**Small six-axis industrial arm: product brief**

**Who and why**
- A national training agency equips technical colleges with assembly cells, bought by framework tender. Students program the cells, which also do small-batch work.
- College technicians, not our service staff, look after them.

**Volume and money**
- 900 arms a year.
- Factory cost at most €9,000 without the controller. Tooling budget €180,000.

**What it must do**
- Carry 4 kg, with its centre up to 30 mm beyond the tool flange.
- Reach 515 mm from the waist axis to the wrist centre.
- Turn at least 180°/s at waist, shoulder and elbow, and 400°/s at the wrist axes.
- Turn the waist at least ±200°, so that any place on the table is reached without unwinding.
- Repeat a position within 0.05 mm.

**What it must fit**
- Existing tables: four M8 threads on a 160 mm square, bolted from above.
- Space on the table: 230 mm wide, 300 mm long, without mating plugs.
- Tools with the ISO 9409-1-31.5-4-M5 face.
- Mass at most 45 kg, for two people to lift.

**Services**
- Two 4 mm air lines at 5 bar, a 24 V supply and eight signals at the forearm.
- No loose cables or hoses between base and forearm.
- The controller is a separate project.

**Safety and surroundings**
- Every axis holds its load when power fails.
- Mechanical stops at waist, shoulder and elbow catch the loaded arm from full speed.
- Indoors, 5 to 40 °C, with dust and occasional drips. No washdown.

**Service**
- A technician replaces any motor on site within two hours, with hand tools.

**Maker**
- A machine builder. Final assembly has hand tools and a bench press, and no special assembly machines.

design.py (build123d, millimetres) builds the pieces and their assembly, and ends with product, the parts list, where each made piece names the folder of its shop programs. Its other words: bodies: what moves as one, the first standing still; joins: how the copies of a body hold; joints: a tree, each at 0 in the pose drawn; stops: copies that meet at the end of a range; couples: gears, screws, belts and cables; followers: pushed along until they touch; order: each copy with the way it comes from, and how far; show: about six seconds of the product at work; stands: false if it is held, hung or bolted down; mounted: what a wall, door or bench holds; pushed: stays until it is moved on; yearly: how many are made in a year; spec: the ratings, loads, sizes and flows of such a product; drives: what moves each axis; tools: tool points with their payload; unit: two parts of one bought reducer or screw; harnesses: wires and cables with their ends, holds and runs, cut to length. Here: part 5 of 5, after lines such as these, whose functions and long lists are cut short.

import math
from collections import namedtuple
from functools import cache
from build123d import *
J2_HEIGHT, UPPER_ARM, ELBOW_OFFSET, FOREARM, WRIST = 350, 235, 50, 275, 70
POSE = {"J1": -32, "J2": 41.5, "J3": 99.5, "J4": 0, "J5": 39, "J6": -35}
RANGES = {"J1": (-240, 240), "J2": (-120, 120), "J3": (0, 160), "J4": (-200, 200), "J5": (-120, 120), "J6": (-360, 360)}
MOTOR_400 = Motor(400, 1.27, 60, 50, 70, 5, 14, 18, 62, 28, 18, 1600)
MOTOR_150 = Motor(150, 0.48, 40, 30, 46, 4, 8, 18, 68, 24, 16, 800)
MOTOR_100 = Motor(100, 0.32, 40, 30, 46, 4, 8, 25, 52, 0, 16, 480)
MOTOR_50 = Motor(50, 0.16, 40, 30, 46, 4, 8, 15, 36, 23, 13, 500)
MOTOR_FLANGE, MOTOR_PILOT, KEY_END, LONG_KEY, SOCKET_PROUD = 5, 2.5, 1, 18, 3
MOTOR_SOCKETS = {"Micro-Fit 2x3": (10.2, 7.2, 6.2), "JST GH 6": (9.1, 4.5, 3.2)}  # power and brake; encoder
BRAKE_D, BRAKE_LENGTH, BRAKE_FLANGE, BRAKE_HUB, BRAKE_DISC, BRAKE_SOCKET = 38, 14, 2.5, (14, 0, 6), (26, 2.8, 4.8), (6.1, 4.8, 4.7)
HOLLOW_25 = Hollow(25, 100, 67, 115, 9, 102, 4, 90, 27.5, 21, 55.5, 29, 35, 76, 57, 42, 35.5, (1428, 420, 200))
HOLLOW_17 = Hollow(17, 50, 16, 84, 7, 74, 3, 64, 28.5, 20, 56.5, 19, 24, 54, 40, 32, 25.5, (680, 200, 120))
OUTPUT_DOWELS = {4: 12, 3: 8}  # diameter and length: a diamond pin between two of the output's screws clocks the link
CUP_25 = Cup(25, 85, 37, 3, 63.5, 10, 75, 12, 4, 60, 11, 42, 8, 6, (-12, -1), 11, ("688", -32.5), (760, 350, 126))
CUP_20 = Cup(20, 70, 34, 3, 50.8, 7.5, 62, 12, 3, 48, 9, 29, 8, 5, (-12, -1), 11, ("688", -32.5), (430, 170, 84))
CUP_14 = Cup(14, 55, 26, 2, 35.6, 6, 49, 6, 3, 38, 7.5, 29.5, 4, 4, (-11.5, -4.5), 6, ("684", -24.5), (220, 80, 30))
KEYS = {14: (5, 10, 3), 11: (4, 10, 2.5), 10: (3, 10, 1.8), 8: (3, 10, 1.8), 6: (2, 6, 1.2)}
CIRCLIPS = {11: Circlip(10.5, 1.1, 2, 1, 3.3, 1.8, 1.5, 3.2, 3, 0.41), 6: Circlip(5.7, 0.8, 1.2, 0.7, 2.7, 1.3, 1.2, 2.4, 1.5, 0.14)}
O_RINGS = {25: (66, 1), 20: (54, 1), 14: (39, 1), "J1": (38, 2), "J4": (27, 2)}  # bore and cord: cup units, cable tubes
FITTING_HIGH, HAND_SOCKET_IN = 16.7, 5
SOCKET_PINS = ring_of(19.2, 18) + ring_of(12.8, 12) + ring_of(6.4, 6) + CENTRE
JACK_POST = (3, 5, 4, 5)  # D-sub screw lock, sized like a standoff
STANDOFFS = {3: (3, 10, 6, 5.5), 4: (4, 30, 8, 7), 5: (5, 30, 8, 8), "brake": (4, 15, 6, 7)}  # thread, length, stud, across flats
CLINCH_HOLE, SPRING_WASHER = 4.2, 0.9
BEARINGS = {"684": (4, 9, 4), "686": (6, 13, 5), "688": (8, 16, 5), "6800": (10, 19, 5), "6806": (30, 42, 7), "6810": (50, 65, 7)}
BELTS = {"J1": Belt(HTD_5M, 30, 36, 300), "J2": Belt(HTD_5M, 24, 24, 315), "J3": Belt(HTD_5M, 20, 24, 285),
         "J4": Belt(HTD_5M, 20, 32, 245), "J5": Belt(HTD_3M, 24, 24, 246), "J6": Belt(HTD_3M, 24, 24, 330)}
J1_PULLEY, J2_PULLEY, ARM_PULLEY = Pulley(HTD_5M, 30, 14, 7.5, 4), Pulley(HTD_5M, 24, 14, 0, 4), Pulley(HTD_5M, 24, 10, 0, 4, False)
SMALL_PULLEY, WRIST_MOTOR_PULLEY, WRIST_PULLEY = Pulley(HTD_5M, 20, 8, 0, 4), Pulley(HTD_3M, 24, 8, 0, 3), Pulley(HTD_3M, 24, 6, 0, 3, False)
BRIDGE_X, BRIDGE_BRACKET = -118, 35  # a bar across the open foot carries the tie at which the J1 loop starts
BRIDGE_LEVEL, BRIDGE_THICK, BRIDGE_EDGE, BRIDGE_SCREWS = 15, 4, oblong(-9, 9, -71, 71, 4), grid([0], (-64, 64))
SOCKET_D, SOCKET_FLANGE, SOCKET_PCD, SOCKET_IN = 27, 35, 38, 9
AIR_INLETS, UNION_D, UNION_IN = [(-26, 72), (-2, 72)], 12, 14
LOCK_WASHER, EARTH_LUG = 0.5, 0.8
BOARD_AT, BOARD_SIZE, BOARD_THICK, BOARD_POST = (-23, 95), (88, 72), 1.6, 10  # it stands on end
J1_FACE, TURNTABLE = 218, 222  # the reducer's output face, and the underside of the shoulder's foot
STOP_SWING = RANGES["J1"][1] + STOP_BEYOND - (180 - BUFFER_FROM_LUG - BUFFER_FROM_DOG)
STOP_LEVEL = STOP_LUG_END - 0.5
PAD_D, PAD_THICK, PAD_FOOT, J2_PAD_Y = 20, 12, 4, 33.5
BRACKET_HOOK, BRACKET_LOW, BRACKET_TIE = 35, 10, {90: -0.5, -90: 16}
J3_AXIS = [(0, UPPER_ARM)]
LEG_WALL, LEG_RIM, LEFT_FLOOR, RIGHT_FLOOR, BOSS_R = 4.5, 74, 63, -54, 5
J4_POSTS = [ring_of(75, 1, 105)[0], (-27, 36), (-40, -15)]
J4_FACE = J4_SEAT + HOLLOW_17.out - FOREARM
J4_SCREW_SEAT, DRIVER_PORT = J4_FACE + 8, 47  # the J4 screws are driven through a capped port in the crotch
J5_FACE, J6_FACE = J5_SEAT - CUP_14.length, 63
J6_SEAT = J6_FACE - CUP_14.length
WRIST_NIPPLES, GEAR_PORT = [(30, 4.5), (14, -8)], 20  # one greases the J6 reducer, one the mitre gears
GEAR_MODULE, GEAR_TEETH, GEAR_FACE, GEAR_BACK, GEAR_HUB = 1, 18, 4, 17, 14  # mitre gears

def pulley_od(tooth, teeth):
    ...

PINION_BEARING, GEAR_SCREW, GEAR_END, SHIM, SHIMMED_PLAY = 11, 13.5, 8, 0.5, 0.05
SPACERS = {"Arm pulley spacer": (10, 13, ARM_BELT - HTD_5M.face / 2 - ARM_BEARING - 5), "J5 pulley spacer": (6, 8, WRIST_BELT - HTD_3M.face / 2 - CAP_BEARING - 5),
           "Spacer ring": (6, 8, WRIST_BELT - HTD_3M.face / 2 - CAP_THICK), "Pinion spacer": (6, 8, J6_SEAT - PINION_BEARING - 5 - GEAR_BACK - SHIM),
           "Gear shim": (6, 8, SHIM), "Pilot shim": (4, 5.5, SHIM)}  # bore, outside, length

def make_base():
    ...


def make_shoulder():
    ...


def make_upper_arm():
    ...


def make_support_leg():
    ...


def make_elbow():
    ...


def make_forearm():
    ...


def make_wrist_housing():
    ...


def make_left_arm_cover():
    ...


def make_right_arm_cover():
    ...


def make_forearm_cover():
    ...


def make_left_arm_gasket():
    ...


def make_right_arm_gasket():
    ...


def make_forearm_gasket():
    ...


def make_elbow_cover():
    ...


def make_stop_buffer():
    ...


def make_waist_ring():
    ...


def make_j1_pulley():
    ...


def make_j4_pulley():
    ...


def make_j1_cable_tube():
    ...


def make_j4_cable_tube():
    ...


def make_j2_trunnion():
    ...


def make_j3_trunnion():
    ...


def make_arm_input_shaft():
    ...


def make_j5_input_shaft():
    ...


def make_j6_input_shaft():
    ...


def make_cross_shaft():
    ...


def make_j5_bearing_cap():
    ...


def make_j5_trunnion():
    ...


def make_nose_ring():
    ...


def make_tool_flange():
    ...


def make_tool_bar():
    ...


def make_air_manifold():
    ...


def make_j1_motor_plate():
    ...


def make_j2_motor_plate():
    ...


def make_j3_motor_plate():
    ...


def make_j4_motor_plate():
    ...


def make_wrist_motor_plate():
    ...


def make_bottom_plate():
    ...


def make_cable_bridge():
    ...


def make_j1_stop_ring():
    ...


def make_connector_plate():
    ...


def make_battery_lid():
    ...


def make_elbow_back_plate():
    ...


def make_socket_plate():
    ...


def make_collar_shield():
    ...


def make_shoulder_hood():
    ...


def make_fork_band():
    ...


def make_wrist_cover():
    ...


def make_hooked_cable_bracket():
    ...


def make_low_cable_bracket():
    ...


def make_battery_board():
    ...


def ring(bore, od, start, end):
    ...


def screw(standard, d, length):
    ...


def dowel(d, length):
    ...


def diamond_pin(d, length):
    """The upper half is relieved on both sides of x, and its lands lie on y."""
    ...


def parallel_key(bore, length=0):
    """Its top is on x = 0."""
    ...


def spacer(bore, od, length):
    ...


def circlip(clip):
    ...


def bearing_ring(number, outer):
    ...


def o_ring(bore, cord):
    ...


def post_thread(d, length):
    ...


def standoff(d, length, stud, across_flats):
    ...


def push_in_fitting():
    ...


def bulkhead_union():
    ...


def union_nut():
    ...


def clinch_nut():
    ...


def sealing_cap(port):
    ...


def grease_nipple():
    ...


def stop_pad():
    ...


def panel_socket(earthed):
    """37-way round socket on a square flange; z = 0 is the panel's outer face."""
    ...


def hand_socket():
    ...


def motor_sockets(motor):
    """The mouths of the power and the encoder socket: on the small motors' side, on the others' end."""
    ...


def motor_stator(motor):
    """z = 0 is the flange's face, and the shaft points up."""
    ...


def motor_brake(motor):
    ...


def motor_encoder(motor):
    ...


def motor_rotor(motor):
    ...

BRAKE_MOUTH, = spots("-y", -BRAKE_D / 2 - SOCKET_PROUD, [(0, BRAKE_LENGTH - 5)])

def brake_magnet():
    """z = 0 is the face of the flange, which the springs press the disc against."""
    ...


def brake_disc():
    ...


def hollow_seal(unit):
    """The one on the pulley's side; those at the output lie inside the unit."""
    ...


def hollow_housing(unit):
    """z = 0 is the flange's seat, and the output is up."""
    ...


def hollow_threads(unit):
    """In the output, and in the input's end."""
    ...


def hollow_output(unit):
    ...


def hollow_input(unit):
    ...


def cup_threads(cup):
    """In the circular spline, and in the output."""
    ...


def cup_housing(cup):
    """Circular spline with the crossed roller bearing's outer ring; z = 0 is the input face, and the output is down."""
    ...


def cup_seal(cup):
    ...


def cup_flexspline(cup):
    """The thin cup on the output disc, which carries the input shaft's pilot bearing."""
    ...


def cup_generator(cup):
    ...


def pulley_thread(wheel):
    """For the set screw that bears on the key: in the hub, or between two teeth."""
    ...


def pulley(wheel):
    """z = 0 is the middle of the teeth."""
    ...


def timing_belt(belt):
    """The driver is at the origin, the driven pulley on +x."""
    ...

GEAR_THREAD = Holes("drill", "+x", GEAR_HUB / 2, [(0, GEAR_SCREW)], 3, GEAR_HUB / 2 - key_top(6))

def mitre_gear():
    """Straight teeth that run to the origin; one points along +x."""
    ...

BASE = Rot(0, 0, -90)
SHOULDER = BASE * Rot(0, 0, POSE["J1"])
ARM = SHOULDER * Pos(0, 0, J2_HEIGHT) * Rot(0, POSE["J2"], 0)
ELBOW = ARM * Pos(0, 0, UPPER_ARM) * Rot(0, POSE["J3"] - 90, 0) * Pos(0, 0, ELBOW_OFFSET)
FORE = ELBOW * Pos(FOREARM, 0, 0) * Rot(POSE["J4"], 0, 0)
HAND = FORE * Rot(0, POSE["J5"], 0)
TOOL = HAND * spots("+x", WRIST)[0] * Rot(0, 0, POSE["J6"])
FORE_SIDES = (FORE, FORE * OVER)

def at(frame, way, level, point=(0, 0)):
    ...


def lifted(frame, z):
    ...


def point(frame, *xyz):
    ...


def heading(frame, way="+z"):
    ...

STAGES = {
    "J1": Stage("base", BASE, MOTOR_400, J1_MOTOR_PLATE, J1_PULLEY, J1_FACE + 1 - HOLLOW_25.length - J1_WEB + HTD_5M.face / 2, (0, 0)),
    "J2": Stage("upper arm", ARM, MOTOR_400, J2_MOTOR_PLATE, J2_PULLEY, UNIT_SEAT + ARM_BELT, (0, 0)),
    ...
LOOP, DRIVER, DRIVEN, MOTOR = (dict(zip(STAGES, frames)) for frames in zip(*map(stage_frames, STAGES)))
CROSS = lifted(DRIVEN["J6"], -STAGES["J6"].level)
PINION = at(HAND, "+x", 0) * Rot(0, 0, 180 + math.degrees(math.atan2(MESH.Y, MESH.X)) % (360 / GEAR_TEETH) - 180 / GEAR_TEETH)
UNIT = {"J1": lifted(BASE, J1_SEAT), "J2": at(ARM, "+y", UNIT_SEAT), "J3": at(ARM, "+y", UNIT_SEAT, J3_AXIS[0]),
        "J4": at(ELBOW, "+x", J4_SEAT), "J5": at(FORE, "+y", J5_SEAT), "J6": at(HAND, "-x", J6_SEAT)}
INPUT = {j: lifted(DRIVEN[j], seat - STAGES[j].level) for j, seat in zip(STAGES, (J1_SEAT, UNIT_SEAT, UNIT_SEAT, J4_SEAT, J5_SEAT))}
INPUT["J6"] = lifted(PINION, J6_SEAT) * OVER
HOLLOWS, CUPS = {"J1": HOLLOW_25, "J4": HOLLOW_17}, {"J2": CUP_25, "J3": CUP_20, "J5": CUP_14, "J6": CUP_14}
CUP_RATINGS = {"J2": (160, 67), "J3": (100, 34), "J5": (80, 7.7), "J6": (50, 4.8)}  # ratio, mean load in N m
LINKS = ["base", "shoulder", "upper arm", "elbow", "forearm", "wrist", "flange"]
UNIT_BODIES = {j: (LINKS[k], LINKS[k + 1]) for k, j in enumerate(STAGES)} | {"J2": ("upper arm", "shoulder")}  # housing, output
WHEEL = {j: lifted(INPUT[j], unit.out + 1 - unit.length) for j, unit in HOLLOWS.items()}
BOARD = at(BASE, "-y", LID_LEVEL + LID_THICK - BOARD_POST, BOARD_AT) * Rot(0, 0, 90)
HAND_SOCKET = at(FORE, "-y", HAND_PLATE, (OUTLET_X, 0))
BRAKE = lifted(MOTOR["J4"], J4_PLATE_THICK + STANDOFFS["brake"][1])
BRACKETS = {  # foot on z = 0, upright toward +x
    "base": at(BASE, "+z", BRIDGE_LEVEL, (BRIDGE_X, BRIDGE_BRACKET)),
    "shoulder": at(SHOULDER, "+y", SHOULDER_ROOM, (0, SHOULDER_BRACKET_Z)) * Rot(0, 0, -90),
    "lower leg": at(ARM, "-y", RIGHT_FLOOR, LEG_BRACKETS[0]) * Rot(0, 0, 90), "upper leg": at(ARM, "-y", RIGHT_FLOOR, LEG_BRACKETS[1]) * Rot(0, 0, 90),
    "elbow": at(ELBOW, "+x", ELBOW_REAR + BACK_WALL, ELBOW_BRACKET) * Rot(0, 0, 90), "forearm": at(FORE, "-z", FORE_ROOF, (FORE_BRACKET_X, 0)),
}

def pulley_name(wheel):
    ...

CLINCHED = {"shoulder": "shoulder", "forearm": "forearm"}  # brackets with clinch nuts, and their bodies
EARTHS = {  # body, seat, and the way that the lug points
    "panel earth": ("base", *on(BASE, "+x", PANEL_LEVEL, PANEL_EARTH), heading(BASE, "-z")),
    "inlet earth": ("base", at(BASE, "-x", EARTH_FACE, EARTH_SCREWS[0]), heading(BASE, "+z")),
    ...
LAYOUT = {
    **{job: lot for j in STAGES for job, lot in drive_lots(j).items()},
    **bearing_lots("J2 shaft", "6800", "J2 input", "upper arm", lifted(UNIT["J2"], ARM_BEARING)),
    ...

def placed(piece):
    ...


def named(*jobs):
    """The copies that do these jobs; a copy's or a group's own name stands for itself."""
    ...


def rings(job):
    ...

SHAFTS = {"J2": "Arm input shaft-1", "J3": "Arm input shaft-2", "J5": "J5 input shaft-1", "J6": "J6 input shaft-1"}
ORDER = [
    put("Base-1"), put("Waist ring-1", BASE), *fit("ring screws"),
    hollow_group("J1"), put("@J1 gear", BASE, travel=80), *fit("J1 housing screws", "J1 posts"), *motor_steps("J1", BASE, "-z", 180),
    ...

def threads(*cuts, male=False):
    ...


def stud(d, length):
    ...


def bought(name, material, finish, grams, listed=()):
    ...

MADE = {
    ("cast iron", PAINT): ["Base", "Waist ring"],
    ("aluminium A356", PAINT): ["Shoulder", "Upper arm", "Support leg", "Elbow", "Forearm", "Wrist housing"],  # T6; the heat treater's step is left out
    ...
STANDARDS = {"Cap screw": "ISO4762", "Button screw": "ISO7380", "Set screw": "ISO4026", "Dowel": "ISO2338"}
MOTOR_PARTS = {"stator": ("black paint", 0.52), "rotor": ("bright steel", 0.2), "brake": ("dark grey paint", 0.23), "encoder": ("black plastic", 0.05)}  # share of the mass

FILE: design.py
def list_of_pieces():
    pieces = {name: {"folder": name.lower().replace(" ", "_"), "material": material, "finish": finish} for (material, finish), names in MADE.items() for name in names}
    for lot in LAYOUT.values():
        kind, size = lot.piece.rsplit(" ", 1)
        if kind in STANDARDS:
            pieces[lot.piece] = {"bought": f"{STANDARDS[kind]} {size}"}
    for motor in (MOTOR_400, MOTOR_150, MOTOR_100, MOTOR_50):
        name = (f"AC servo motor {motor.watts} W, 200 V, {motor.torque} N m, 6000 rpm, {motor.side} square, with {'24 V brake and ' * bool(motor.brake)}absolute encoder, "
                f"short build-in type with a keyed shaft {motor.shaft} x {motor.reach}")
        parts = {part: look for part, look in MOTOR_PARTS.items() if motor.brake or part != "brake"}
        whole = sum(share for _, share in parts.values())
        pieces |= {f"Motor {motor.watts} W {part}": bought(name, "steel", finish, round(share / whole * motor.grams)) for part, (finish, share) in parts.items()}
    name = f"flat power-off holding brake 24 V, 0.35 A, {MOTOR_100.torque} N m, {BRAKE_D} x {BRAKE_LENGTH} on a {MOTOR_100.side} square flange, keyed hub with bore {MOTOR_100.shaft}"
    pieces |= {"J4 brake magnet": bought(name, "steel", "zinc steel", 105), "J4 brake disc": bought(name, "steel", "bright steel", 10)}
    for j, unit in HOLLOWS.items():
        name = f"strain wave reducer, hollow unit {unit.size}, {unit.ratio} to 1, {unit.torque} N m, bore {unit.bore}, lip-sealed input, output spigot with a dowel hole"
        pieces[f"{j} reducer seal"] = bought(name, "rubber NBR", "black rubber", 1)
        for part, grams, listed in zip(("reducer housing", "reducer output", "wave generator"), unit.grams, [(), *map(threads, hollow_threads(unit))]):
            pieces[f"{j} {part}"] = bought(name, "alloy steel", "bright steel", grams, listed)
    for j, cup in CUPS.items():
        name = "strain wave reducer, short cup unit {} with crossed roller bearing, {} to 1, {} N m mean load".format(cup.size, *CUP_RATINGS[j])
        for part, grams, listed in zip(("reducer housing", "reducer output", "wave generator"), cup.grams, [*map(threads, cup_threads(cup)), ()]):
            pieces[f"{j} {part}"] = bought(name, "alloy steel", "bright steel", grams, listed)
        pieces[f"{j} reducer seal"] = bought(name, "rubber NBR", "black rubber", 1)
    for j, belt in BELTS.items():
        name = f"timing belt round-tooth {belt.tooth.pitch} mm, {belt.tooth.width} wide, endless, {belt.length} long, {belt.length // belt.tooth.pitch} teeth"
        pieces[f"{j} belt"] = bought(name, "rubber CR", "black rubber", round(belt.length * belt.tooth.width * belt.tooth.pitch / 1300)) | {"flexible": True}
    for wheel in (J1_PULLEY, J2_PULLEY, ARM_PULLEY, SMALL_PULLEY, WRIST_MOTOR_PULLEY, WRIST_PULLEY):
        name = f"timing pulley HTD {wheel.tooth.pitch}M, {wheel.teeth} teeth, {wheel.tooth.width} mm belt, bore {wheel.bore} with keyway, {'two' if wheel.flanged else 'no'} flanges"
        pieces[pulley_name(wheel)] = bought(name, "aluminium 6061", "aluminium", round(pulley_od(wheel.tooth, wheel.teeth) ** 2 * wheel.tooth.face / 440), threads(pulley_thread(wheel)))
    for number, (bore, od, width) in BEARINGS.items():
        thin = bought(f"thin section bearing {bore} x {od} x {width}, radial", "bearing steel", "ground steel", round((od ** 2 - bore ** 2) / 70))
        pieces |= {f"Bearing {number} {side} ring": thin if bore > 25 else {"bought": f"BEARING {number}"} for side in ("inner", "outer")}
    pieces |= {f"O-ring {bore}": {"bought": f"ORING {bore}x{cord}"} for bore, cord in O_RINGS.values()}
    for name, w, length in [*[(w, w, length) for w, length, _ in KEYS.values()], (f"3x{LONG_KEY}", 3, LONG_KEY)]:
        pieces[f"Parallel key {name}"] = bought(f"sunk key with round ends, {w} square, {length} long", "steel C45", "bright steel", round(w * w * length / 140, 1))
    for d, length in OUTPUT_DOWELS.items():
        name = f"diamond locating pin {d} x {length}, hardened, round shank m6, relieved head g6"
        pieces[f"Diamond pin {d}x{length}"] = bought(name, "steel", "ground steel", round(d * d * length / 185, 1))
    for d, clip in CIRCLIPS.items():
        name = f"shaft circlip DIN 471 {d} x {clip.thick}, groove {clip.groove} x {clip.width}"
        pieces[f"Circlip {d}"] = bought(name, "spring steel", "blackened spring steel", clip.grams) | {"flexible": True}
    for d, length, tail, flats in STANDOFFS.values():
        pieces[f"Standoff M{d}x{length}"] = bought(f"steel hexagon pillar with stud, M{d}, {length} long", "steel", "zinc steel",
                                                   round(flats ** 2 * length / 147, 1), stud(d, tail) + threads(post_thread(d, length)))
    for name, (bore, od, length) in SPACERS.items():
        kind = "precision shim for miniature bearings" if length == SHIM else "bearing spacer ring"
        pieces[name] = bought(f"{kind}, {bore} bore, {od} across, {length:g} thick", "steel", "bright steel", round((od ** 2 - bore ** 2) * length / 162, 2))
    return pieces | {
        "Mitre gear": bought(f"mitre gear, module {GEAR_MODULE}, {GEAR_TEETH} teeth, bore 6, hardened", "steel C45", "blackened steel", 11, threads(GEAR_THREAD)),
        "Board standoff": {"bought": f"STANDOFF M3x{BOARD_POST}"},
        "Stop pad": bought(f"polyurethane rubber bumper {PAD_D} x {PAD_THICK}, 75 Shore D, 6.5 kN/mm, with a steel bush for an M4 screw", "polyurethane rubber", "black rubber", 5),
        "Jack post": bought("D-sub female screw lock, M3, hexagon 5 x 5", "brass", "nickel", 0.9, stud(3, JACK_POST[2]) + threads(post_thread(*JACK_POST[:2]))),
        "Fork cap": bought(f"rubber-covered end cap for a {DRIVER_PORT} bore, 4 wide", "rubber NBR", "#e8e8e4 rubber", 9),
        "Grease nipple": bought("grease nipple M4, DIN 3405 A, flush", "zinc steel", "zinc steel", 0.8, stud(4, 3)),
        "Air fitting": bought("push-in pneumatic fitting M5, 4 mm tube, straight, 10 bar", "brass", "black plastic", 7.7, stud(5, 4)),
        "Air union": bought("push-in bulkhead union M12x1, 4 mm tube, 10 bar", "brass", "nickel", 14, stud(UNION_D, UNION_IN - 2)),
        "Earth lock washer": bought("serrated lock washer for an M4 earth terminal, 8 across", "spring steel", "zinc steel", 0.2),
        "Spring washer": bought("spring lock washer M4, DIN 127 B, 4.1 x 7.6 x 0.9", "spring steel", "zinc steel", 0.2),
        "Sealing cap": bought(f"rubber-covered end cap for a {GEAR_PORT} bore, 4 wide", "rubber NBR", "black rubber", 2),
        "Clinch nut": {"bought": "CLINCH M3"},
        "Union nut": {"bought": "ISO4035 M12x1"},
        "Power socket": bought("circular panel socket, 37 pins, square flange, key A, 250 V, 7 A, with a leading earth pin for 1.5 mm2", "PA6-GF30", "black plastic", 38),
        "Signal socket": bought("circular panel socket, 37 pins, square flange, key B, 250 V, 7 A", "PA6-GF30", "black plastic", 38),
        "Hand socket": bought("D-sub socket, 15 pins, with a DF11 2x5 header behind, 30 V, 2 A", "PBT-GF30", "black plastic", 9),
    }


# ================================================================ wiring
# The controller's cabinet is left out. It holds the six amplifiers, the brake outputs and the two-channel stop circuit,
# which cuts the amplifiers and lets the brakes close.
#   200 V three-phase   amplifiers -> power socket -> each motor: 2.8 A (400 W), 1.4 A (150 W), 1.1 A (100 W), 0.9 A (50 W)
#   24 V                brake outputs -> power socket -> each brake, 0.35 A
#   5 V and data        encoder inputs -> signal socket -> each encoder, 0.15 A
#   3.6 V               battery board -> each encoder, 0.06 mA, and back through the splice that joins all their grounds,
#                       so the counts are kept with the signal cable off; the cells' voltage goes to the signal socket
#   24 V, 8 inputs      signal socket -> hand socket, 0.5 A
#   earth               leading pin of the power socket -> a screw of its own in the base's iron; from a second one -> connector plate,
#                       and -> shoulder -> upper arm -> elbow -> forearm, 0.04 ohm in all, on bare seats, in lugs for 2.5 mm2 that take both wires;
#                       the base's lids lie on bare metal under their screws; each motor has its own earth as well
#   air, 5 bar          two unions -> manifold on the forearm; the valves are the user's
# Power and signals share the joints' bores, so every wire is insulated for 600 V, and each encoder's data pair is twisted and screened.
# The wires slide on each other in a loose greased braid wherever a joint moves them. The harness is changed as one spare part.
# Before the tubes of J1 and J4 it lies in a wide free loop, round the base's floor and round the elbow's lug. The twist spreads over
# 500 mm (J1) and 410 mm (J4), and stays under the 500 degrees a metre that the hoses bear; the wires bear more.
WIRE = "PTFE flex 600 V"
DATA_PAIR, DATA_PAIR_D = "2x0.08 screened twisted pair robot cable, PTFE 600 V, with drain wire", 2.2
MOTOR_WIRES = {400: ("AWG22", 2.8), 150: ("AWG26", 1.4), 100: ("AWG26", 1.1), 50: ("AWG26", 0.9)}
HAND_NETS = ["HAND 24V", "HAND 0V", *[f"HAND IN{k}" for k in range(1, 9)]]


def end(copy, by, frame, pins=()):
    contacts = {"pins": {str(k): point(frame, *pin) for k, pin in enumerate(pins, 1)}} if pins else {}
    return {"on": copy, "by": by, "at": point(frame, 0, 0, 0), "out": heading(frame), "row": heading(frame, "+x")} | contacts


# Under each tie the bundle is wrapped in rubber tape, which is not drawn
def tie(copy, bracket, x, z, way):
    """A tie round the bundle and a bracket's bridge, in the bracket's own frame."""
    return {"tie": copy, "at": point(BRACKETS[bracket], x, 0, z), "along": heading(BRACKETS[bracket], way)}


def led(frame, *points):
    return [point(frame, *p) for p in points]


def braided(*via):
    return {"via": list(via), "cover": "braid"}


def axis_wires(k, j):
    size, amps = MOTOR_WIRES[STAGES[j].motor.watts]
    power = [(f"{j} U", size, "red", amps), (f"{j} V", size, "white", amps), (f"{j} W", size, "black", amps), ("PE", size, "green-yellow", 0),
             (f"{j} BRAKE+", "AWG26", "yellow", 0.35), (f"{j} BRAKE-", "AWG26", "blue", 0.35)]
    pins = [f"{j} power.{n}" for n in range(1, 5)] + (["J4 brake.1", "J4 brake.2"] if j == "J4" else [f"{j} power.5", f"{j} power.6"])
    return [*[[net, f"power.{6 * k + n}", pin, f"{gauge} {WIRE} {colour}", load] for n, (pin, (net, gauge, colour, load)) in enumerate(zip(pins, power), 1)],
            [f"{j} 5V", f"signal.{4 * k + 1}", f"{j} encoder.1", f"AWG28 {WIRE} red", 0.15],
            ["GND", "ground.1", f"{j} encoder.2", f"AWG28 {WIRE} black", 0.15],
            ["VBAT", f"battery.{k + 1}", f"{j} encoder.5", f"AWG28 {WIRE} orange", 0.001]]


def data_pair(k, j):
    cores = [("DATA+", 3, "blue", 0.02), ("DATA-", 4, "violet", 0.02), ("SCREEN", 6, "grey", 0)]
    return {"kind": DATA_PAIR, "d": DATA_PAIR_D, "from": "signal", "to": f"{j} encoder",
            "cores": [[f"{j} {net}", str(4 * k + n), str(pin), colour, load] for n, (net, pin, colour, load) in enumerate(cores, 2)]}


HARNESS = {
    "name": "Arm",
    "after": named("hand posts")[-1],
    "ends": {
        **{name: end(*named(f"{name} socket"), "solder", at(LAYOUT[f"{name} socket"].places[0], "-z", -SOCKET_IN), SOCKET_PINS) for name in ("power", "signal")},
        **{f"{j} {name}": end(*named(f"{j} encoder"), plug, MOTOR[j] * mouth) | {"keyed": "by the length of its branch, and its label"}
           for j in STAGES for name, plug, mouth in zip(("power", "encoder"), MOTOR_SOCKETS, motor_sockets(STAGES[j].motor))},
        "J4 brake": end(*named("J4 brake"), "JST PH 2", BRAKE * BRAKE_MOUTH),
        **{f"air {k}": end(copy, "fitting", at(place, "-z", -UNION_IN)) for k, copy, place in zip("AB", named("unions"), LAYOUT["unions"].places)},
        **{f"manifold {k}": end(copy, "fitting", lifted(place, FITTING_HIGH)) for k, copy, place in zip("AB", named("air inlets"), LAYOUT["air inlets"].places)},
        "hand": end("Hand socket-1", "DF11 2x5", at(HAND_SOCKET, "-z", -HAND_SOCKET_IN) * Rot(0, 0, 90)),  # all forearm plugs pass the J4 tube, one by one
        **{name: {"on": named(f"{name} screw")[0], "by": "ring M4", "at": point(seat, 0, 0, LOCK_WASHER), "out": out, "row": heading(seat)}
           | ({} if name == "panel earth" else {"after": named(f"{name} screw")[0]}) for name, (_, seat, out) in EARTHS.items()},
        "ground": {"by": "splice", "at": point(BASE, -126, 12, 62), "along": heading(BASE)},
        "battery": {"board": "Battery board-1", "ref": "J1"},
    },
    "holds": {
        "base": tie(*named("base bracket"), "base", BRACKET_TIE[-90], BRACKET_LOW + 6.5, "+x"),
        "shoulder": tie(*named("shoulder bracket"), "shoulder", BRACKET_TIE[90], BRACKET_HOOK + 6.8, "+x"),
        "lower leg": tie(named("leg brackets")[0], "lower leg", BRACKET_TIE[-90], BRACKET_LOW + 6.5, "+x"),
        "upper leg": tie(named("leg brackets")[1], "upper leg", BRACKET_TIE[-90], BRACKET_LOW + 5.7, "+x"),
        "elbow": tie(*named("elbow bracket"), "elbow", BRACKET_TIE[-90], BRACKET_LOW + 5.7, "+x"),
        "post": {"tie": named("J4 posts")[2], "at": point(ELBOW, STAGES["J4"].level + 7, J4_POSTS[2][0] - 5, J4_POSTS[2][1] + 0.5), "along": heading(ELBOW, "+x")},
        "forearm": tie(*named("forearm bracket"), "forearm", BRACKET_TIE[90], BRACKET_HOOK + 5.3, "+x"),
    },
    "runs": [
        ["power", 145, *led(BASE, (-122, -28, 104), (-116, -12, 76), (-122, 20, 42)), "base"],
        ["signal", 85, *led(BASE, (-122, 28, 106), (-120, 18, 84)), "ground", 55, *led(BASE, (-123, 22, 40)), "base"],
        ["power", 130, *led(BASE, (-122, -22, 114), (-112, 4, 112), (-120, 24, 98), (-139, 26, 88)), "inlet earth"],
        ["base earth", 130, *led(BASE, (-136, 39, 86), (-116, 36, 88), (-110, 18, 80), (-122, 4, 84), (-142, 0, 92)), "panel earth"],
        ["base earth", 100, *led(BASE, (-133, 42, 84), (-122, 46, 70), (-122, 40, 42)), "base"],
        ["air A", 120, *led(BASE, (-120, -20, 62), (-126, 4, 38), (-124, 28, 32)), "base"],
        ["air B", 105, *led(BASE, (-118, 0, 64), (-124, 12, 44), (-124, 29, 34)), "base"],
        ["battery", 145, *led(BASE, (-24, 44, 70), (-44, 42, 84), (-66, 46, 66), (-82, 40, 42)), "base"],
        ["base", 60, *led(BASE, (-86, 30, 22), (-76, 30, 13), (-66, 26, 11)), "J1 power"],
        ["base", 115, *led(BASE, (-120, 30, 27), (-124, 14, 22), (-112, 4, 19), (-98, 8, 12), (-84, 16, 10)), "J1 encoder"],
        braided("base", 500, *led(BASE, (-60, 44, 24), (-10, 54, 18), (30, 52, 16), (58, 25, 16), (62, -10, 16), (44, -38, 20), (18, -40, 38),
                                  (4, -20, 70), (0, -4, 105), (0, 0, 150), (0, 0, 220)), "shoulder"),
        ["shoulder", 62, *led(SHOULDER, (3, 4, 272), (14, 2, 283), (23, -8, 284)), "shoulder earth"],
        braided("shoulder", 240, *led(SHOULDER, (0, 2, 300), (0, -6, 335), (0, -28, 350), (0, -48, 350)), *led(ARM, (-2, -70, 16)), "lower leg"),
        ["lower leg", 60, *led(ARM, (-2, -68, 92), (16, -60, 88)), "upper arm earth"],
        ["lower leg", 50, *led(ARM, (-18, -70, 82)), "J2 power"],
        ["lower leg", 55, *led(ARM, (-18, -66, 84)), "J2 encoder"],
        ["lower leg", 90, *led(ARM, (-14, -72, 110), (-22, -68, 138)), "J3 power"],
        ["lower leg", 100, *led(ARM, (-14, -66, 110), (-22, -64, 138)), "J3 encoder"],
        ["lower leg", 108, "upper leg"],
        braided("upper leg", 188, *led(ARM, (-3, -74, 208), (0, -68, 228), (0, -50, 235)), *led(ELBOW, (0, -32, -50), (-6, -18, -48), (-22, -5, -38), (-33, -1, -20)), "elbow"),
        ["elbow", 75, *led(ELBOW, (-38, -4, 18), (-40, -14, 28), (-28, -12, 22), (-21, -8, 17)), "J4 power"],
        ["elbow", 37, *led(ELBOW, (-36, -3, 10), (-41, -14, 12)), "J4 encoder"],
        ["elbow", 135, *led(ELBOW, (-40, -6, 12), (-44, -20, 0), (-32, -36, -9), (-10, -45, -12), (14, -48, -13)), "post", 19, *led(ELBOW, (44, -51, -14)), "J4 brake"],
        ["elbow", 125, *led(ELBOW, (-34, 14, 20), (-14, 32, 32), (36, 31, 30)), "elbow earth"],
        braided("elbow", 410, *led(ELBOW, (-34, 0, 16), (-24, -2, 31), (-6, -14, 29), (6, -23, 5), (13, -28, -24), (27, -27, -50), (18, -16, -74),
                                   (-4, -2, -80), (-24, 9, -68), (-33, 12, -42), (-25, 11, -16), (-4, 5, -3), (19, 0, 0), (85, 0, 0)), "forearm"),
        ["forearm", 135, *led(FORE, (-157, -3, 12), (-146, -12, 27), (-110, -12, 34), (-93, -4, 38)), "J5 power"],
        ["forearm", 115, *led(FORE, (-157, -3, 12), (-146, -14, 27), (-118, -26, 32), (-101, -28, 35)), "J5 encoder"],
        ["forearm", 85, *led(FORE, (-157, 0, 12), (-148, -2, 30), (-136, 0, 38)), "J6 power"],
        ["forearm", 95, *led(FORE, (-157, 0, 12), (-146, 6, 34), (-128, 20, 36)), "J6 encoder"],
        ["forearm", 95, *led(FORE, (-158, -6, -4), (-164, -16, -6), (-176, -22, -2)), "hand"],
        ["forearm", 75, *led(FORE, (-160, -8, 4), (-157, -28, -4)), "forearm earth"],
        ["forearm", 120, *led(FORE, (-155, 0, -12), (-140, 3, -27), (-128, 18, -27), (-138, 33, -27)), "manifold A"],
        ["forearm", 110, *led(FORE, (-155, 0, 12), (-147, 6, 26), (-134, 18, 28), (-140, 32, 27)), "manifold B"],
    ],
    "wires": [
        *[wire for k, j in enumerate(STAGES) for wire in axis_wires(k, j)],
        *[[net, f"signal.{24 + n}", f"hand.{n}", f"AWG28 {WIRE} grey", 0.5 if n < 3 else 0.01] for n, net in enumerate(HAND_NETS, 1)],
        ["VSENSE", "battery.7", "signal.35", f"AWG28 {WIRE} brown", 0.001],
        ["GND", "battery.8", "ground.1", f"AWG28 {WIRE} black", 0.001],
        *[["GND", f"signal.{pin}", "ground.1", f"AWG22 {WIRE} black", 0.45] for pin in (36, 37)],
        ["PE", "power.37", "inlet earth.1", f"AWG16 {WIRE} green-yellow", 0],
        *[["PE", f"{one} earth.1", f"{other} earth.1", f"AWG18 {WIRE} green-yellow", 0] for one, other in zip(["panel", *LINKS], LINKS[:5])],
    ],
    "cables": [*[data_pair(k, j) for k, j in enumerate(STAGES)], *[{"kind": "PU hose 4x2.5", "d": 4, "from": f"air {k}", "to": f"manifold {k}"} for k in "AB"]],
}


def copies(spots_of_piece, piece):
    return [place * piece for place in spots_of_piece]


if __name__ == "__main__":
    assembly = Compound(children=[
        BASE * make_base(),  # Base-1
        BASE * make_waist_ring(),  # Waist ring-1
        BASE * make_j1_stop_ring(),  # J1 stop ring-1
        BASE * make_bottom_plate(),  # Bottom plate-1
        at(BASE, "+z", BRIDGE_LEVEL, (BRIDGE_X, 0)) * make_cable_bridge(),  # Cable bridge-1
        BASE * make_connector_plate(),  # Connector plate-1
        BASE * make_battery_lid(),  # Battery lid-1
        BOARD * make_battery_board(),  # Battery board-1
        BASE * make_collar_shield(),  # Collar shield-1
        BASE * make_j1_motor_plate(),  # J1 motor plate-1
        WHEEL["J1"] * make_j1_pulley(),  # J1 pulley-1
        SHOULDER * make_shoulder(),  # Shoulder-1
        SHOULDER * make_shoulder_hood(),  # Shoulder hood-1
        lifted(SHOULDER, J1_FACE) * make_j1_cable_tube(),  # J1 cable tube-1
        ARM * make_upper_arm(),  # Upper arm-1
        ARM * make_support_leg(),  # Support leg-1
        at(ARM, "-y", RIGHT_FLOOR) * make_j2_trunnion(),  # J2 trunnion-1
        at(ARM, "-y", RIGHT_FLOOR, J3_AXIS[0]) * make_j3_trunnion(),  # J3 trunnion-1
        ARM * make_j2_motor_plate(),  # J2 motor plate-1
        ARM * make_j3_motor_plate(),  # J3 motor plate-1
        *copies([INPUT["J2"], INPUT["J3"]], make_arm_input_shaft()),  # Arm input shaft
        ARM * make_left_arm_gasket(),  # Left arm gasket-1
        ARM * make_left_arm_cover(),  # Left arm cover-1
        ARM * make_right_arm_gasket(),  # Right arm gasket-1
        ARM * make_right_arm_cover(),  # Right arm cover-1
        ELBOW * make_elbow(),  # Elbow-1
        ELBOW * make_elbow_cover(),  # Elbow cover-1
        ELBOW * make_elbow_back_plate(),  # Elbow back plate-1
        ELBOW * make_j4_motor_plate(),  # J4 motor plate-1
        WHEEL["J4"] * make_j4_pulley(),  # J4 pulley-1
        FORE * make_forearm(),  # Forearm-1
        at(FORE, "+x", J4_FACE) * make_j4_cable_tube(),  # J4 cable tube-1
        FORE * make_air_manifold(),  # Air manifold-1
        FORE * make_socket_plate(),  # Socket plate-1
        FORE * make_fork_band(),  # Fork band-1
        *copies(FORE_SIDES, make_forearm_gasket()),  # Forearm gasket
        *copies(FORE_SIDES, make_forearm_cover()),  # Forearm cover
        UNIT["J5"] * make_j5_bearing_cap(),  # J5 bearing cap-1
        INPUT["J5"] * make_j5_input_shaft(),  # J5 input shaft-1
        at(FORE, "-y", 0) * make_j5_trunnion(),  # J5 trunnion-1
        CROSS * make_cross_shaft(),  # Cross shaft-1
        HAND * make_wrist_housing(),  # Wrist housing-1
        HAND * make_wrist_cover(),  # Wrist cover-1
        INPUT["J6"] * make_j6_input_shaft(),  # J6 input shaft-1
        at(HAND, "+x", WRIST) * make_nose_ring(),  # Nose ring-1
        TOOL * make_tool_flange(),  # Tool flange-1
        TOOL * make_tool_bar(),  # Tool bar-1
        LOOP["J1"] * timing_belt(BELTS["J1"]),  # J1 belt-1
        LOOP["J2"] * timing_belt(BELTS["J2"]),  # J2 belt-1
        LOOP["J3"] * timing_belt(BELTS["J3"]),  # J3 belt-1
        LOOP["J4"] * timing_belt(BELTS["J4"]),  # J4 belt-1
        LOOP["J5"] * timing_belt(BELTS["J5"]),  # J5 belt-1
        LOOP["J6"] * timing_belt(BELTS["J6"]),  # J6 belt-1
        *copies(placed("Stop buffer"), make_stop_buffer()),  # Stop buffer
        *copies(placed("Wrist motor plate"), make_wrist_motor_plate()),  # Wrist motor plate
        *copies(placed("Hooked cable bracket"), make_hooked_cable_bracket()),  # Hooked cable bracket
        *copies(placed("Low cable bracket"), make_low_cable_bracket()),  # Low cable bracket
        *copies(placed("Motor 400 W stator"), motor_stator(MOTOR_400)),  # Motor 400 W stator
        *copies(placed("Motor 400 W rotor"), motor_rotor(MOTOR_400)),  # Motor 400 W rotor
        *copies(placed("Motor 400 W brake"), motor_brake(MOTOR_400)),  # Motor 400 W brake
        *copies(placed("Motor 400 W encoder"), motor_encoder(MOTOR_400)),  # Motor 400 W encoder
        *copies(placed("Motor 150 W stator"), motor_stator(MOTOR_150)),  # Motor 150 W stator
        *copies(placed("Motor 150 W rotor"), motor_rotor(MOTOR_150)),  # Motor 150 W rotor
        *copies(placed("Motor 150 W brake"), motor_brake(MOTOR_150)),  # Motor 150 W brake
        *copies(placed("Motor 150 W encoder"), motor_encoder(MOTOR_150)),  # Motor 150 W encoder
        *copies(placed("Motor 100 W stator"), motor_stator(MOTOR_100)),  # Motor 100 W stator
        *copies(placed("Motor 100 W rotor"), motor_rotor(MOTOR_100)),  # Motor 100 W rotor
        *copies(placed("Motor 100 W encoder"), motor_encoder(MOTOR_100)),  # Motor 100 W encoder
        *copies(placed("J4 brake magnet"), brake_magnet()),  # J4 brake magnet
        *copies(placed("J4 brake disc"), brake_disc()),  # J4 brake disc
        *copies(placed("Motor 50 W stator"), motor_stator(MOTOR_50)),  # Motor 50 W stator
        *copies(placed("Motor 50 W rotor"), motor_rotor(MOTOR_50)),  # Motor 50 W rotor
        *copies(placed("Motor 50 W brake"), motor_brake(MOTOR_50)),  # Motor 50 W brake
        *copies(placed("Motor 50 W encoder"), motor_encoder(MOTOR_50)),  # Motor 50 W encoder
        *copies(placed("J1 reducer housing"), hollow_housing(HOLLOW_25)),  # J1 reducer housing
        *copies(placed("J1 reducer output"), hollow_output(HOLLOW_25)),  # J1 reducer output
        *copies(placed("J1 wave generator"), hollow_input(HOLLOW_25)),  # J1 wave generator
        *copies(placed("J1 reducer seal"), hollow_seal(HOLLOW_25)),  # J1 reducer seal
        *copies(placed("J2 reducer housing"), cup_housing(CUP_25)),  # J2 reducer housing
        *copies(placed("J2 reducer output"), cup_flexspline(CUP_25)),  # J2 reducer output
        *copies(placed("J2 wave generator"), cup_generator(CUP_25)),  # J2 wave generator
        *copies(placed("J2 reducer seal"), cup_seal(CUP_25)),  # J2 reducer seal
        *copies(placed("J3 reducer housing"), cup_housing(CUP_20)),  # J3 reducer housing
        *copies(placed("J3 reducer output"), cup_flexspline(CUP_20)),  # J3 reducer output
        *copies(placed("J3 wave generator"), cup_generator(CUP_20)),  # J3 wave generator
        *copies(placed("J3 reducer seal"), cup_seal(CUP_20)),  # J3 reducer seal
        *copies(placed("J4 reducer housing"), hollow_housing(HOLLOW_17)),  # J4 reducer housing
        *copies(placed("J4 reducer output"), hollow_output(HOLLOW_17)),  # J4 reducer output
        *copies(placed("J4 wave generator"), hollow_input(HOLLOW_17)),  # J4 wave generator
        *copies(placed("J4 reducer seal"), hollow_seal(HOLLOW_17)),  # J4 reducer seal
        *copies(placed("J5 reducer housing"), cup_housing(CUP_14)),  # J5 reducer housing
        *copies(placed("J5 reducer output"), cup_flexspline(CUP_14)),  # J5 reducer output
        *copies(placed("J5 wave generator"), cup_generator(CUP_14)),  # J5 wave generator
        *copies(placed("J5 reducer seal"), cup_seal(CUP_14)),  # J5 reducer seal
        *copies(placed("J6 reducer housing"), cup_housing(CUP_14)),  # J6 reducer housing
        *copies(placed("J6 reducer output"), cup_flexspline(CUP_14)),  # J6 reducer output
        *copies(placed("J6 wave generator"), cup_generator(CUP_14)),  # J6 wave generator
        *copies(placed("J6 reducer seal"), cup_seal(CUP_14)),  # J6 reducer seal
        *copies(placed("Pulley 5M 30 bore 14"), pulley(J1_PULLEY)),  # Pulley 5M 30 bore 14

        *copies(placed("Pulley 5M 24 bore 14"), pulley(J2_PULLEY)),  # Pulley 5M 24 bore 14
        *copies(placed("Pulley 5M 24 bore 10"), pulley(ARM_PULLEY)),  # Pulley 5M 24 bore 10
        *copies(placed("Pulley 5M 20 bore 8"), pulley(SMALL_PULLEY)),  # Pulley 5M 20 bore 8
        *copies(placed("Pulley 3M 24 bore 8"), pulley(WRIST_MOTOR_PULLEY)),  # Pulley 3M 24 bore 8
        *copies(placed("Pulley 3M 24 bore 6"), pulley(WRIST_PULLEY)),  # Pulley 3M 24 bore 6
        *copies(placed("Mitre gear"), mitre_gear()),  # Mitre gear
        *copies(placed("Bearing 684 inner ring"), bearing_ring("684", False)),  # Bearing 684 inner ring
        *copies(placed("Bearing 684 outer ring"), bearing_ring("684", True)),  # Bearing 684 outer ring
        *copies(placed("Bearing 686 inner ring"), bearing_ring("686", False)),  # Bearing 686 inner ring
        *copies(placed("Bearing 686 outer ring"), bearing_ring("686", True)),  # Bearing 686 outer ring
        *copies(placed("Bearing 688 inner ring"), bearing_ring("688", False)),  # Bearing 688 inner ring
        *copies(placed("Bearing 688 outer ring"), bearing_ring("688", True)),  # Bearing 688 outer ring
        *copies(placed("Bearing 6800 inner ring"), bearing_ring("6800", False)),  # Bearing 6800 inner ring
        *copies(placed("Bearing 6800 outer ring"), bearing_ring("6800", True)),  # Bearing 6800 outer ring
        *copies(placed("Bearing 6806 inner ring"), bearing_ring("6806", False)),  # Bearing 6806 inner ring
        *copies(placed("Bearing 6806 outer ring"), bearing_ring("6806", True)),  # Bearing 6806 outer ring
        *copies(placed("Bearing 6810 inner ring"), bearing_ring("6810", False)),  # Bearing 6810 inner ring
        *copies(placed("Bearing 6810 outer ring"), bearing_ring("6810", True)),  # Bearing 6810 outer ring
        *copies(placed("O-ring 66"), o_ring(*O_RINGS[25])),  # O-ring 66
        *copies(placed("O-ring 54"), o_ring(*O_RINGS[20])),  # O-ring 54
        *copies(placed("O-ring 39"), o_ring(*O_RINGS[14])),  # O-ring 39
        *copies(placed("O-ring 38"), o_ring(*O_RINGS["J1"])),  # O-ring 38
        *copies(placed("O-ring 27"), o_ring(*O_RINGS["J4"])),  # O-ring 27
        *copies(placed("Parallel key 5"), parallel_key(14)),  # Parallel key 5
        *copies(placed("Parallel key 4"), parallel_key(11)),  # Parallel key 4
        *copies(placed("Parallel key 3"), parallel_key(10)),  # Parallel key 3
        *copies(placed("Parallel key 3x18"), parallel_key(8, LONG_KEY)),  # Parallel key 3x18
        *copies(placed("Parallel key 2"), parallel_key(6)),  # Parallel key 2
        *copies(placed("Circlip 11"), circlip(CIRCLIPS[11])),  # Circlip 11
        *copies(placed("Circlip 6"), circlip(CIRCLIPS[6])),  # Circlip 6
        *copies(placed("Standoff M3x10"), standoff(*STANDOFFS[3])),  # Standoff M3x10
        *copies(placed("Standoff M4x15"), standoff(*STANDOFFS["brake"])),  # Standoff M4x15
        *copies(placed("Standoff M4x30"), standoff(*STANDOFFS[4])),  # Standoff M4x30
        *copies(placed("Standoff M5x30"), standoff(*STANDOFFS[5])),  # Standoff M5x30
        *copies(placed("Jack post"), standoff(*JACK_POST)),  # Jack post
        *copies(placed("Board standoff"), ring(3, 4.2, 0, BOARD_POST)),  # Board standoff
        *copies(placed("Stop pad"), stop_pad()),  # Stop pad
        *copies(placed("Grease nipple"), grease_nipple()),  # Grease nipple
        *copies(placed("Air fitting"), push_in_fitting()),  # Air fitting
        *copies(placed("Air union"), bulkhead_union()),  # Air union
        *copies(placed("Union nut"), union_nut()),  # Union nut
        *copies(placed("Spacer ring"), spacer(*SPACERS["Spacer ring"])),  # Spacer ring
        *copies(placed("Arm pulley spacer"), spacer(*SPACERS["Arm pulley spacer"])),  # Arm pulley spacer
        *copies(placed("J5 pulley spacer"), spacer(*SPACERS["J5 pulley spacer"])),  # J5 pulley spacer
        *copies(placed("Pinion spacer"), spacer(*SPACERS["Pinion spacer"])),  # Pinion spacer
        *copies(placed("Gear shim"), spacer(*SPACERS["Gear shim"])),  # Gear shim
        *copies(placed("Pilot shim"), spacer(*SPACERS["Pilot shim"])),  # Pilot shim
        *copies(placed("Clinch nut"), clinch_nut()),  # Clinch nut
        *copies(placed("Sealing cap"), sealing_cap(GEAR_PORT)),  # Sealing cap
        *copies(placed("Fork cap"), sealing_cap(DRIVER_PORT)),  # Fork cap
        *copies(placed("Spring washer"), ring(4.1, 7.6, 0, SPRING_WASHER)),  # Spring washer
        *copies(placed("Earth lock washer"), ring(4.3, 8, 0, LOCK_WASHER)),  # Earth lock washer
        *copies(placed("Power socket"), panel_socket(True)),  # Power socket
        *copies(placed("Signal socket"), panel_socket(False)),  # Signal socket
        *copies(placed("Hand socket"), hand_socket()),  # Hand socket
        *copies(placed("Button screw M3x5"), screw("ISO7380", 3, 5)),  # Button screw M3x5
        *copies(placed("Button screw M3x6"), screw("ISO7380", 3, 6)),  # Button screw M3x6
        *copies(placed("Button screw M3x8"), screw("ISO7380", 3, 8)),  # Button screw M3x8
        *copies(placed("Button screw M4x6"), screw("ISO7380", 4, 6)),  # Button screw M4x6
        *copies(placed("Button screw M4x12"), screw("ISO7380", 4, 12)),  # Button screw M4x12
        *copies(placed("Button screw M5x12"), screw("ISO7380", 5, 12)),  # Button screw M5x12
        *copies(placed("Cap screw M3x6"), screw("ISO4762", 3, 6)),  # Cap screw M3x6
        *copies(placed("Cap screw M3x8"), screw("ISO4762", 3, 8)),  # Cap screw M3x8
        *copies(placed("Cap screw M3x10"), screw("ISO4762", 3, 10)),  # Cap screw M3x10
        *copies(placed("Cap screw M3x12"), screw("ISO4762", 3, 12)),  # Cap screw M3x12
        *copies(placed("Cap screw M3x16"), screw("ISO4762", 3, 16)),  # Cap screw M3x16
        *copies(placed("Cap screw M3x20"), screw("ISO4762", 3, 20)),  # Cap screw M3x20
        *copies(placed("Cap screw M3x35"), screw("ISO4762", 3, 35)),  # Cap screw M3x35
        *copies(placed("Cap screw M4x6"), screw("ISO4762", 4, 6)),  # Cap screw M4x6
        *copies(placed("Cap screw M4x8"), screw("ISO4762", 4, 8)),  # Cap screw M4x8
        *copies(placed("Cap screw M4x10"), screw("ISO4762", 4, 10)),  # Cap screw M4x10
        *copies(placed("Cap screw M4x12"), screw("ISO4762", 4, 12)),  # Cap screw M4x12
        *copies(placed("Cap screw M4x16"), screw("ISO4762", 4, 16)),  # Cap screw M4x16
        *copies(placed("Cap screw M5x10"), screw("ISO4762", 5, 10)),  # Cap screw M5x10
        *copies(placed("Cap screw M5x12"), screw("ISO4762", 5, 12)),  # Cap screw M5x12
        *copies(placed("Cap screw M5x14"), screw("ISO4762", 5, 14)),  # Cap screw M5x14
        *copies(placed("Cap screw M6x16"), screw("ISO4762", 6, 16)),  # Cap screw M6x16
        *copies(placed("Diamond pin 3x8"), diamond_pin(3, 8)),  # Diamond pin 3x8
        *copies(placed("Diamond pin 4x12"), diamond_pin(4, 12)),  # Diamond pin 4x12
        *copies(placed("Dowel 4x12"), dowel(4, 12)),  # Dowel 4x12
        *copies(placed("Dowel 5x12"), dowel(5, 12)),  # Dowel 5x12
        *copies(placed("Set screw M3x4"), screw("ISO4026", 3, 4)),  # Set screw M3x4
        *copies(placed("Set screw M4x5"), screw("ISO4026", 4, 5)),  # Set screw M4x5
        *copies(placed("Set screw M5x5"), screw("ISO4026", 5, 5)),  # Set screw M5x5
    ])

MADE_ON = {
    "shoulder": ["Shoulder-1", "Shoulder hood-1", "J1 cable tube-1"],
    "upper arm": ["Upper arm-1", "Support leg-1", "J2 trunnion-1", "J3 trunnion-1", "J2 motor plate-1", "J3 motor plate-1",
                  "Left arm gasket-1", "Left arm cover-1", "Right arm gasket-1", "Right arm cover-1"],
    "elbow": ["Elbow-1", "Elbow cover-1", "Elbow back plate-1", "J4 motor plate-1"],
    "forearm": ["Forearm-1", "J4 cable tube-1", "Air manifold-1", "Socket plate-1", "Fork band-1", "J5 bearing cap-1", "J5 trunnion-1",
                "Forearm gasket-1", "Forearm gasket-2", "Forearm cover-1", "Forearm cover-2"],
    "wrist": ["Wrist housing-1", "Wrist cover-1", "Nose ring-1"],
    "flange": ["Tool flange-1", "Tool bar-1"],
    "stop ring": ["J1 stop ring-1"],
    "J1 input": ["J1 pulley-1"], "J4 input": ["J4 pulley-1"], "cross shaft": ["Cross shaft-1"], **{f"{j} input": [shaft] for j, shaft in SHAFTS.items()},
}
BODIES = LINKS + [f"{j} {part}" for j in STAGES for part in ("input", "rotor")] + ["cross shaft", "stop ring"]
BEARING_SEATS = {  # what the inner and the outer ring are pressed on; None where it slides. All are sealed and greased.
    **{f"{j} pilot": (None, f"{j} output") for j in SHAFTS},
    "J2 shaft": (SHAFTS["J2"], "Upper arm-1"), "J3 shaft": (SHAFTS["J3"], "Upper arm-1"),
    "J5 shaft": (SHAFTS["J5"], "J5 bearing cap-1"), "J6 shaft": (SHAFTS["J6"], "Wrist housing-1"),
    "gear end": ("Cross shaft-1", "J5 trunnion-1"), "pulley end": ("Cross shaft-1", "J5 trunnion-1"),
    "J2 support": ("J2 trunnion-1", None), "J3 support": ("J3 trunnion-1", None), "J5 support": ("J5 trunnion-1", None),
}
AXES = {"J1": lifted(BASE, J1_FACE), "J2": at(ARM, "+y", 0), "J3": at(ARM, "+y", 0, J3_AXIS[0]), "J4": UNIT["J4"], "J5": at(FORE, "+y", 0), "J6": at(HAND, "+x", J6_FACE)}
RATIOS = {j: -unit.ratio for j, unit in HOLLOWS.items()} | {j: ratio if j == "J2" else -ratio for j, (ratio, _) in CUP_RATINGS.items()}
RATINGS = {"J1": (67, 157, 300), "J2": (67, 123, 210), "J3": (34, 57, 300), "J4": (8.9, 26, 450), "J5": (7.7, 19, 450), "J6": (4.8, 12, 720)}  # N m, N m, degrees a second


def hinge(name, fixed, moved, frame):
    return {"name": name, "type": "hinge", "on": fixed, "moves": moved, "at": point(frame, 0, 0, 0), "axis": heading(frame)}


def flange_down(j1, j2, j3, j6, seconds):
    return {"move": {"J1": j1, "J2": j2, "J3": j3, "J4": 0, "J5": -j2 - j3, "J6": j6}, "seconds": seconds}


product = {
    "name": "Six-axis industrial arm",
    "yearly": 900,
    "pieces": list_of_pieces(),
    "bodies": {body: MADE_ON.get(body, []) + [f"{j} belt-1" for j in STAGES if STAGES[j].body == body] + named(*[job for job in LAYOUT if LAYOUT[job].body == body])
               for body in BODIES},
    "joins": [
        *[[*named(race, seat), "press"] for job, seats in BEARING_SEATS.items() for race, seat in zip(rings(job), seats) if seat],
        *[[*named(f"{j} generator"), shaft, "press"] for j, shaft in SHAFTS.items()],
        *[[name, seat, "press"] for job, seat in (("J1 cable tube-1", "Shoulder-1"), ("J4 cable tube-1", "Forearm-1"), ("leg dowels", "Upper arm-1"),
                                                  ("tool dowel", "Tool bar-1"), ("J1 dowel", "Shoulder-1"), ("J4 dowel", "Forearm-1"),
                                                  ("board posts", "Battery lid-1")) for name in named(job)],
        *[[buffer, "Shoulder-1", "glue"] for buffer in named("stop buffers")],  # by the end that bears on the lug
        *[[nut, *named(f"{name} bracket"), "press"] for name in CLINCHED for nut in named(f"{name} bracket nuts")],
        [*named("gear cap"), "Wrist housing-1", "press"], [*named("fork cap"), "Forearm-1", "press"],
    ],
    "joints": [
        *[hinge(j, LINKS[k], LINKS[k + 1], AXES[j]) | {"range": [end - POSE[j] for end in RANGES[j]]} for k, j in enumerate(AXES)],
        *[hinge(f"{j} input", UNIT_BODIES[j][0], f"{j} input", lifted(PINION, J6_SEAT) if j == "J6" else INPUT[j]) for j in AXES],
        hinge("cross shaft", "wrist", "cross shaft", DRIVEN["J6"]),  # its bearings are in the forearm, but its turns count from the wrist
        *[hinge(f"{j} rotor", stage.body, f"{j} rotor", MOTOR[j]) for j, stage in STAGES.items()],
        hinge("stop ring", "base", "stop ring", lifted(BASE, STOP_LEVEL)) | {"range": [-STOP_SWING, STOP_SWING]},
    ],
    "followers": [{"joint": "stop ring", "between": named("J1 stop ring-1", "stop buffers"), "pushed": True}],
    "stops": [{"joint": "stop ring", "at": s * STOP_SWING, "between": ["J1 stop ring-1", "Waist ring-1"]} for s in (-1, 1)],
    "couples": [
        *[{"follows": f"{j} input", "drive": j, "ratio": RATIOS[j], "between": named(f"{j} generator", "J2 housing" if j == "J2" else f"{j} output"), "unit": True} for j in AXES],
        {"follows": "cross shaft", "drive": "J6 input", "ratio": -1, "between": named("cross gear", "pinion")},
        *[{"follows": f"{j} rotor", "drive": "cross shaft" if j == "J6" else f"{j} input", "belt": f"{j} belt-1",
           "between": named(f"{j} driver", f"{j} driven" if j in CUPS else f"{j} pulley-1")} for j in AXES],
    ],
    "drives": [{"joint": j, "by": named(f"{j} stator", f"{j} rotor"), "rated": rated, "peak": peak, "speed": speed, "brake": True} | ({"with": "J5"} if j == "J6" else {})
               for j, (rated, peak, speed) in RATINGS.items()],
    "tools": [{"on": "Tool flange-1", "at": point(TOOL, 0, 0, 0), "payload_kg": 4}],
    "harnesses": [HARNESS],
    # Screws of reducers, motors, pulleys, gears and pads go in with thread locker. Those of reducers are class 12.9, tightened to suit
    # the castings: M3 1.3, M4 3, M5 5.5, M6 9 N m. That puts under 190 MPa on a seat, and friction holds 1.3 times a joint's peak or more.
    "order": ORDER,
    "show": [flange_down(0, 12, -3, 0, 0.6), flange_down(0, -22, -4, 0, 0.7),
             {"move": {"J1": 45, "J2": -45, "J3": -15, "J4": 90, "J5": 40, "J6": 120}, "seconds": 1},
             {"move": {"J1": 70, "J2": -35, "J3": -35, "J4": 90, "J5": -95, "J6": 200}, "seconds": 0.9},
             flange_down(110, -10, -18, 90, 1), flange_down(110, 14, -20, 90, 0.6), flange_down(100, -15, -10, 90, 0.5), flange_down(0, 0, 0, 0, 1)],
    "stands": False,
    "mounted": ["Base-1"],
    "spec": {"grams": 39000, "mates": [["Tool flange-1", "PCD 31.5"], ["Base-1", "holes 160"]]},
}
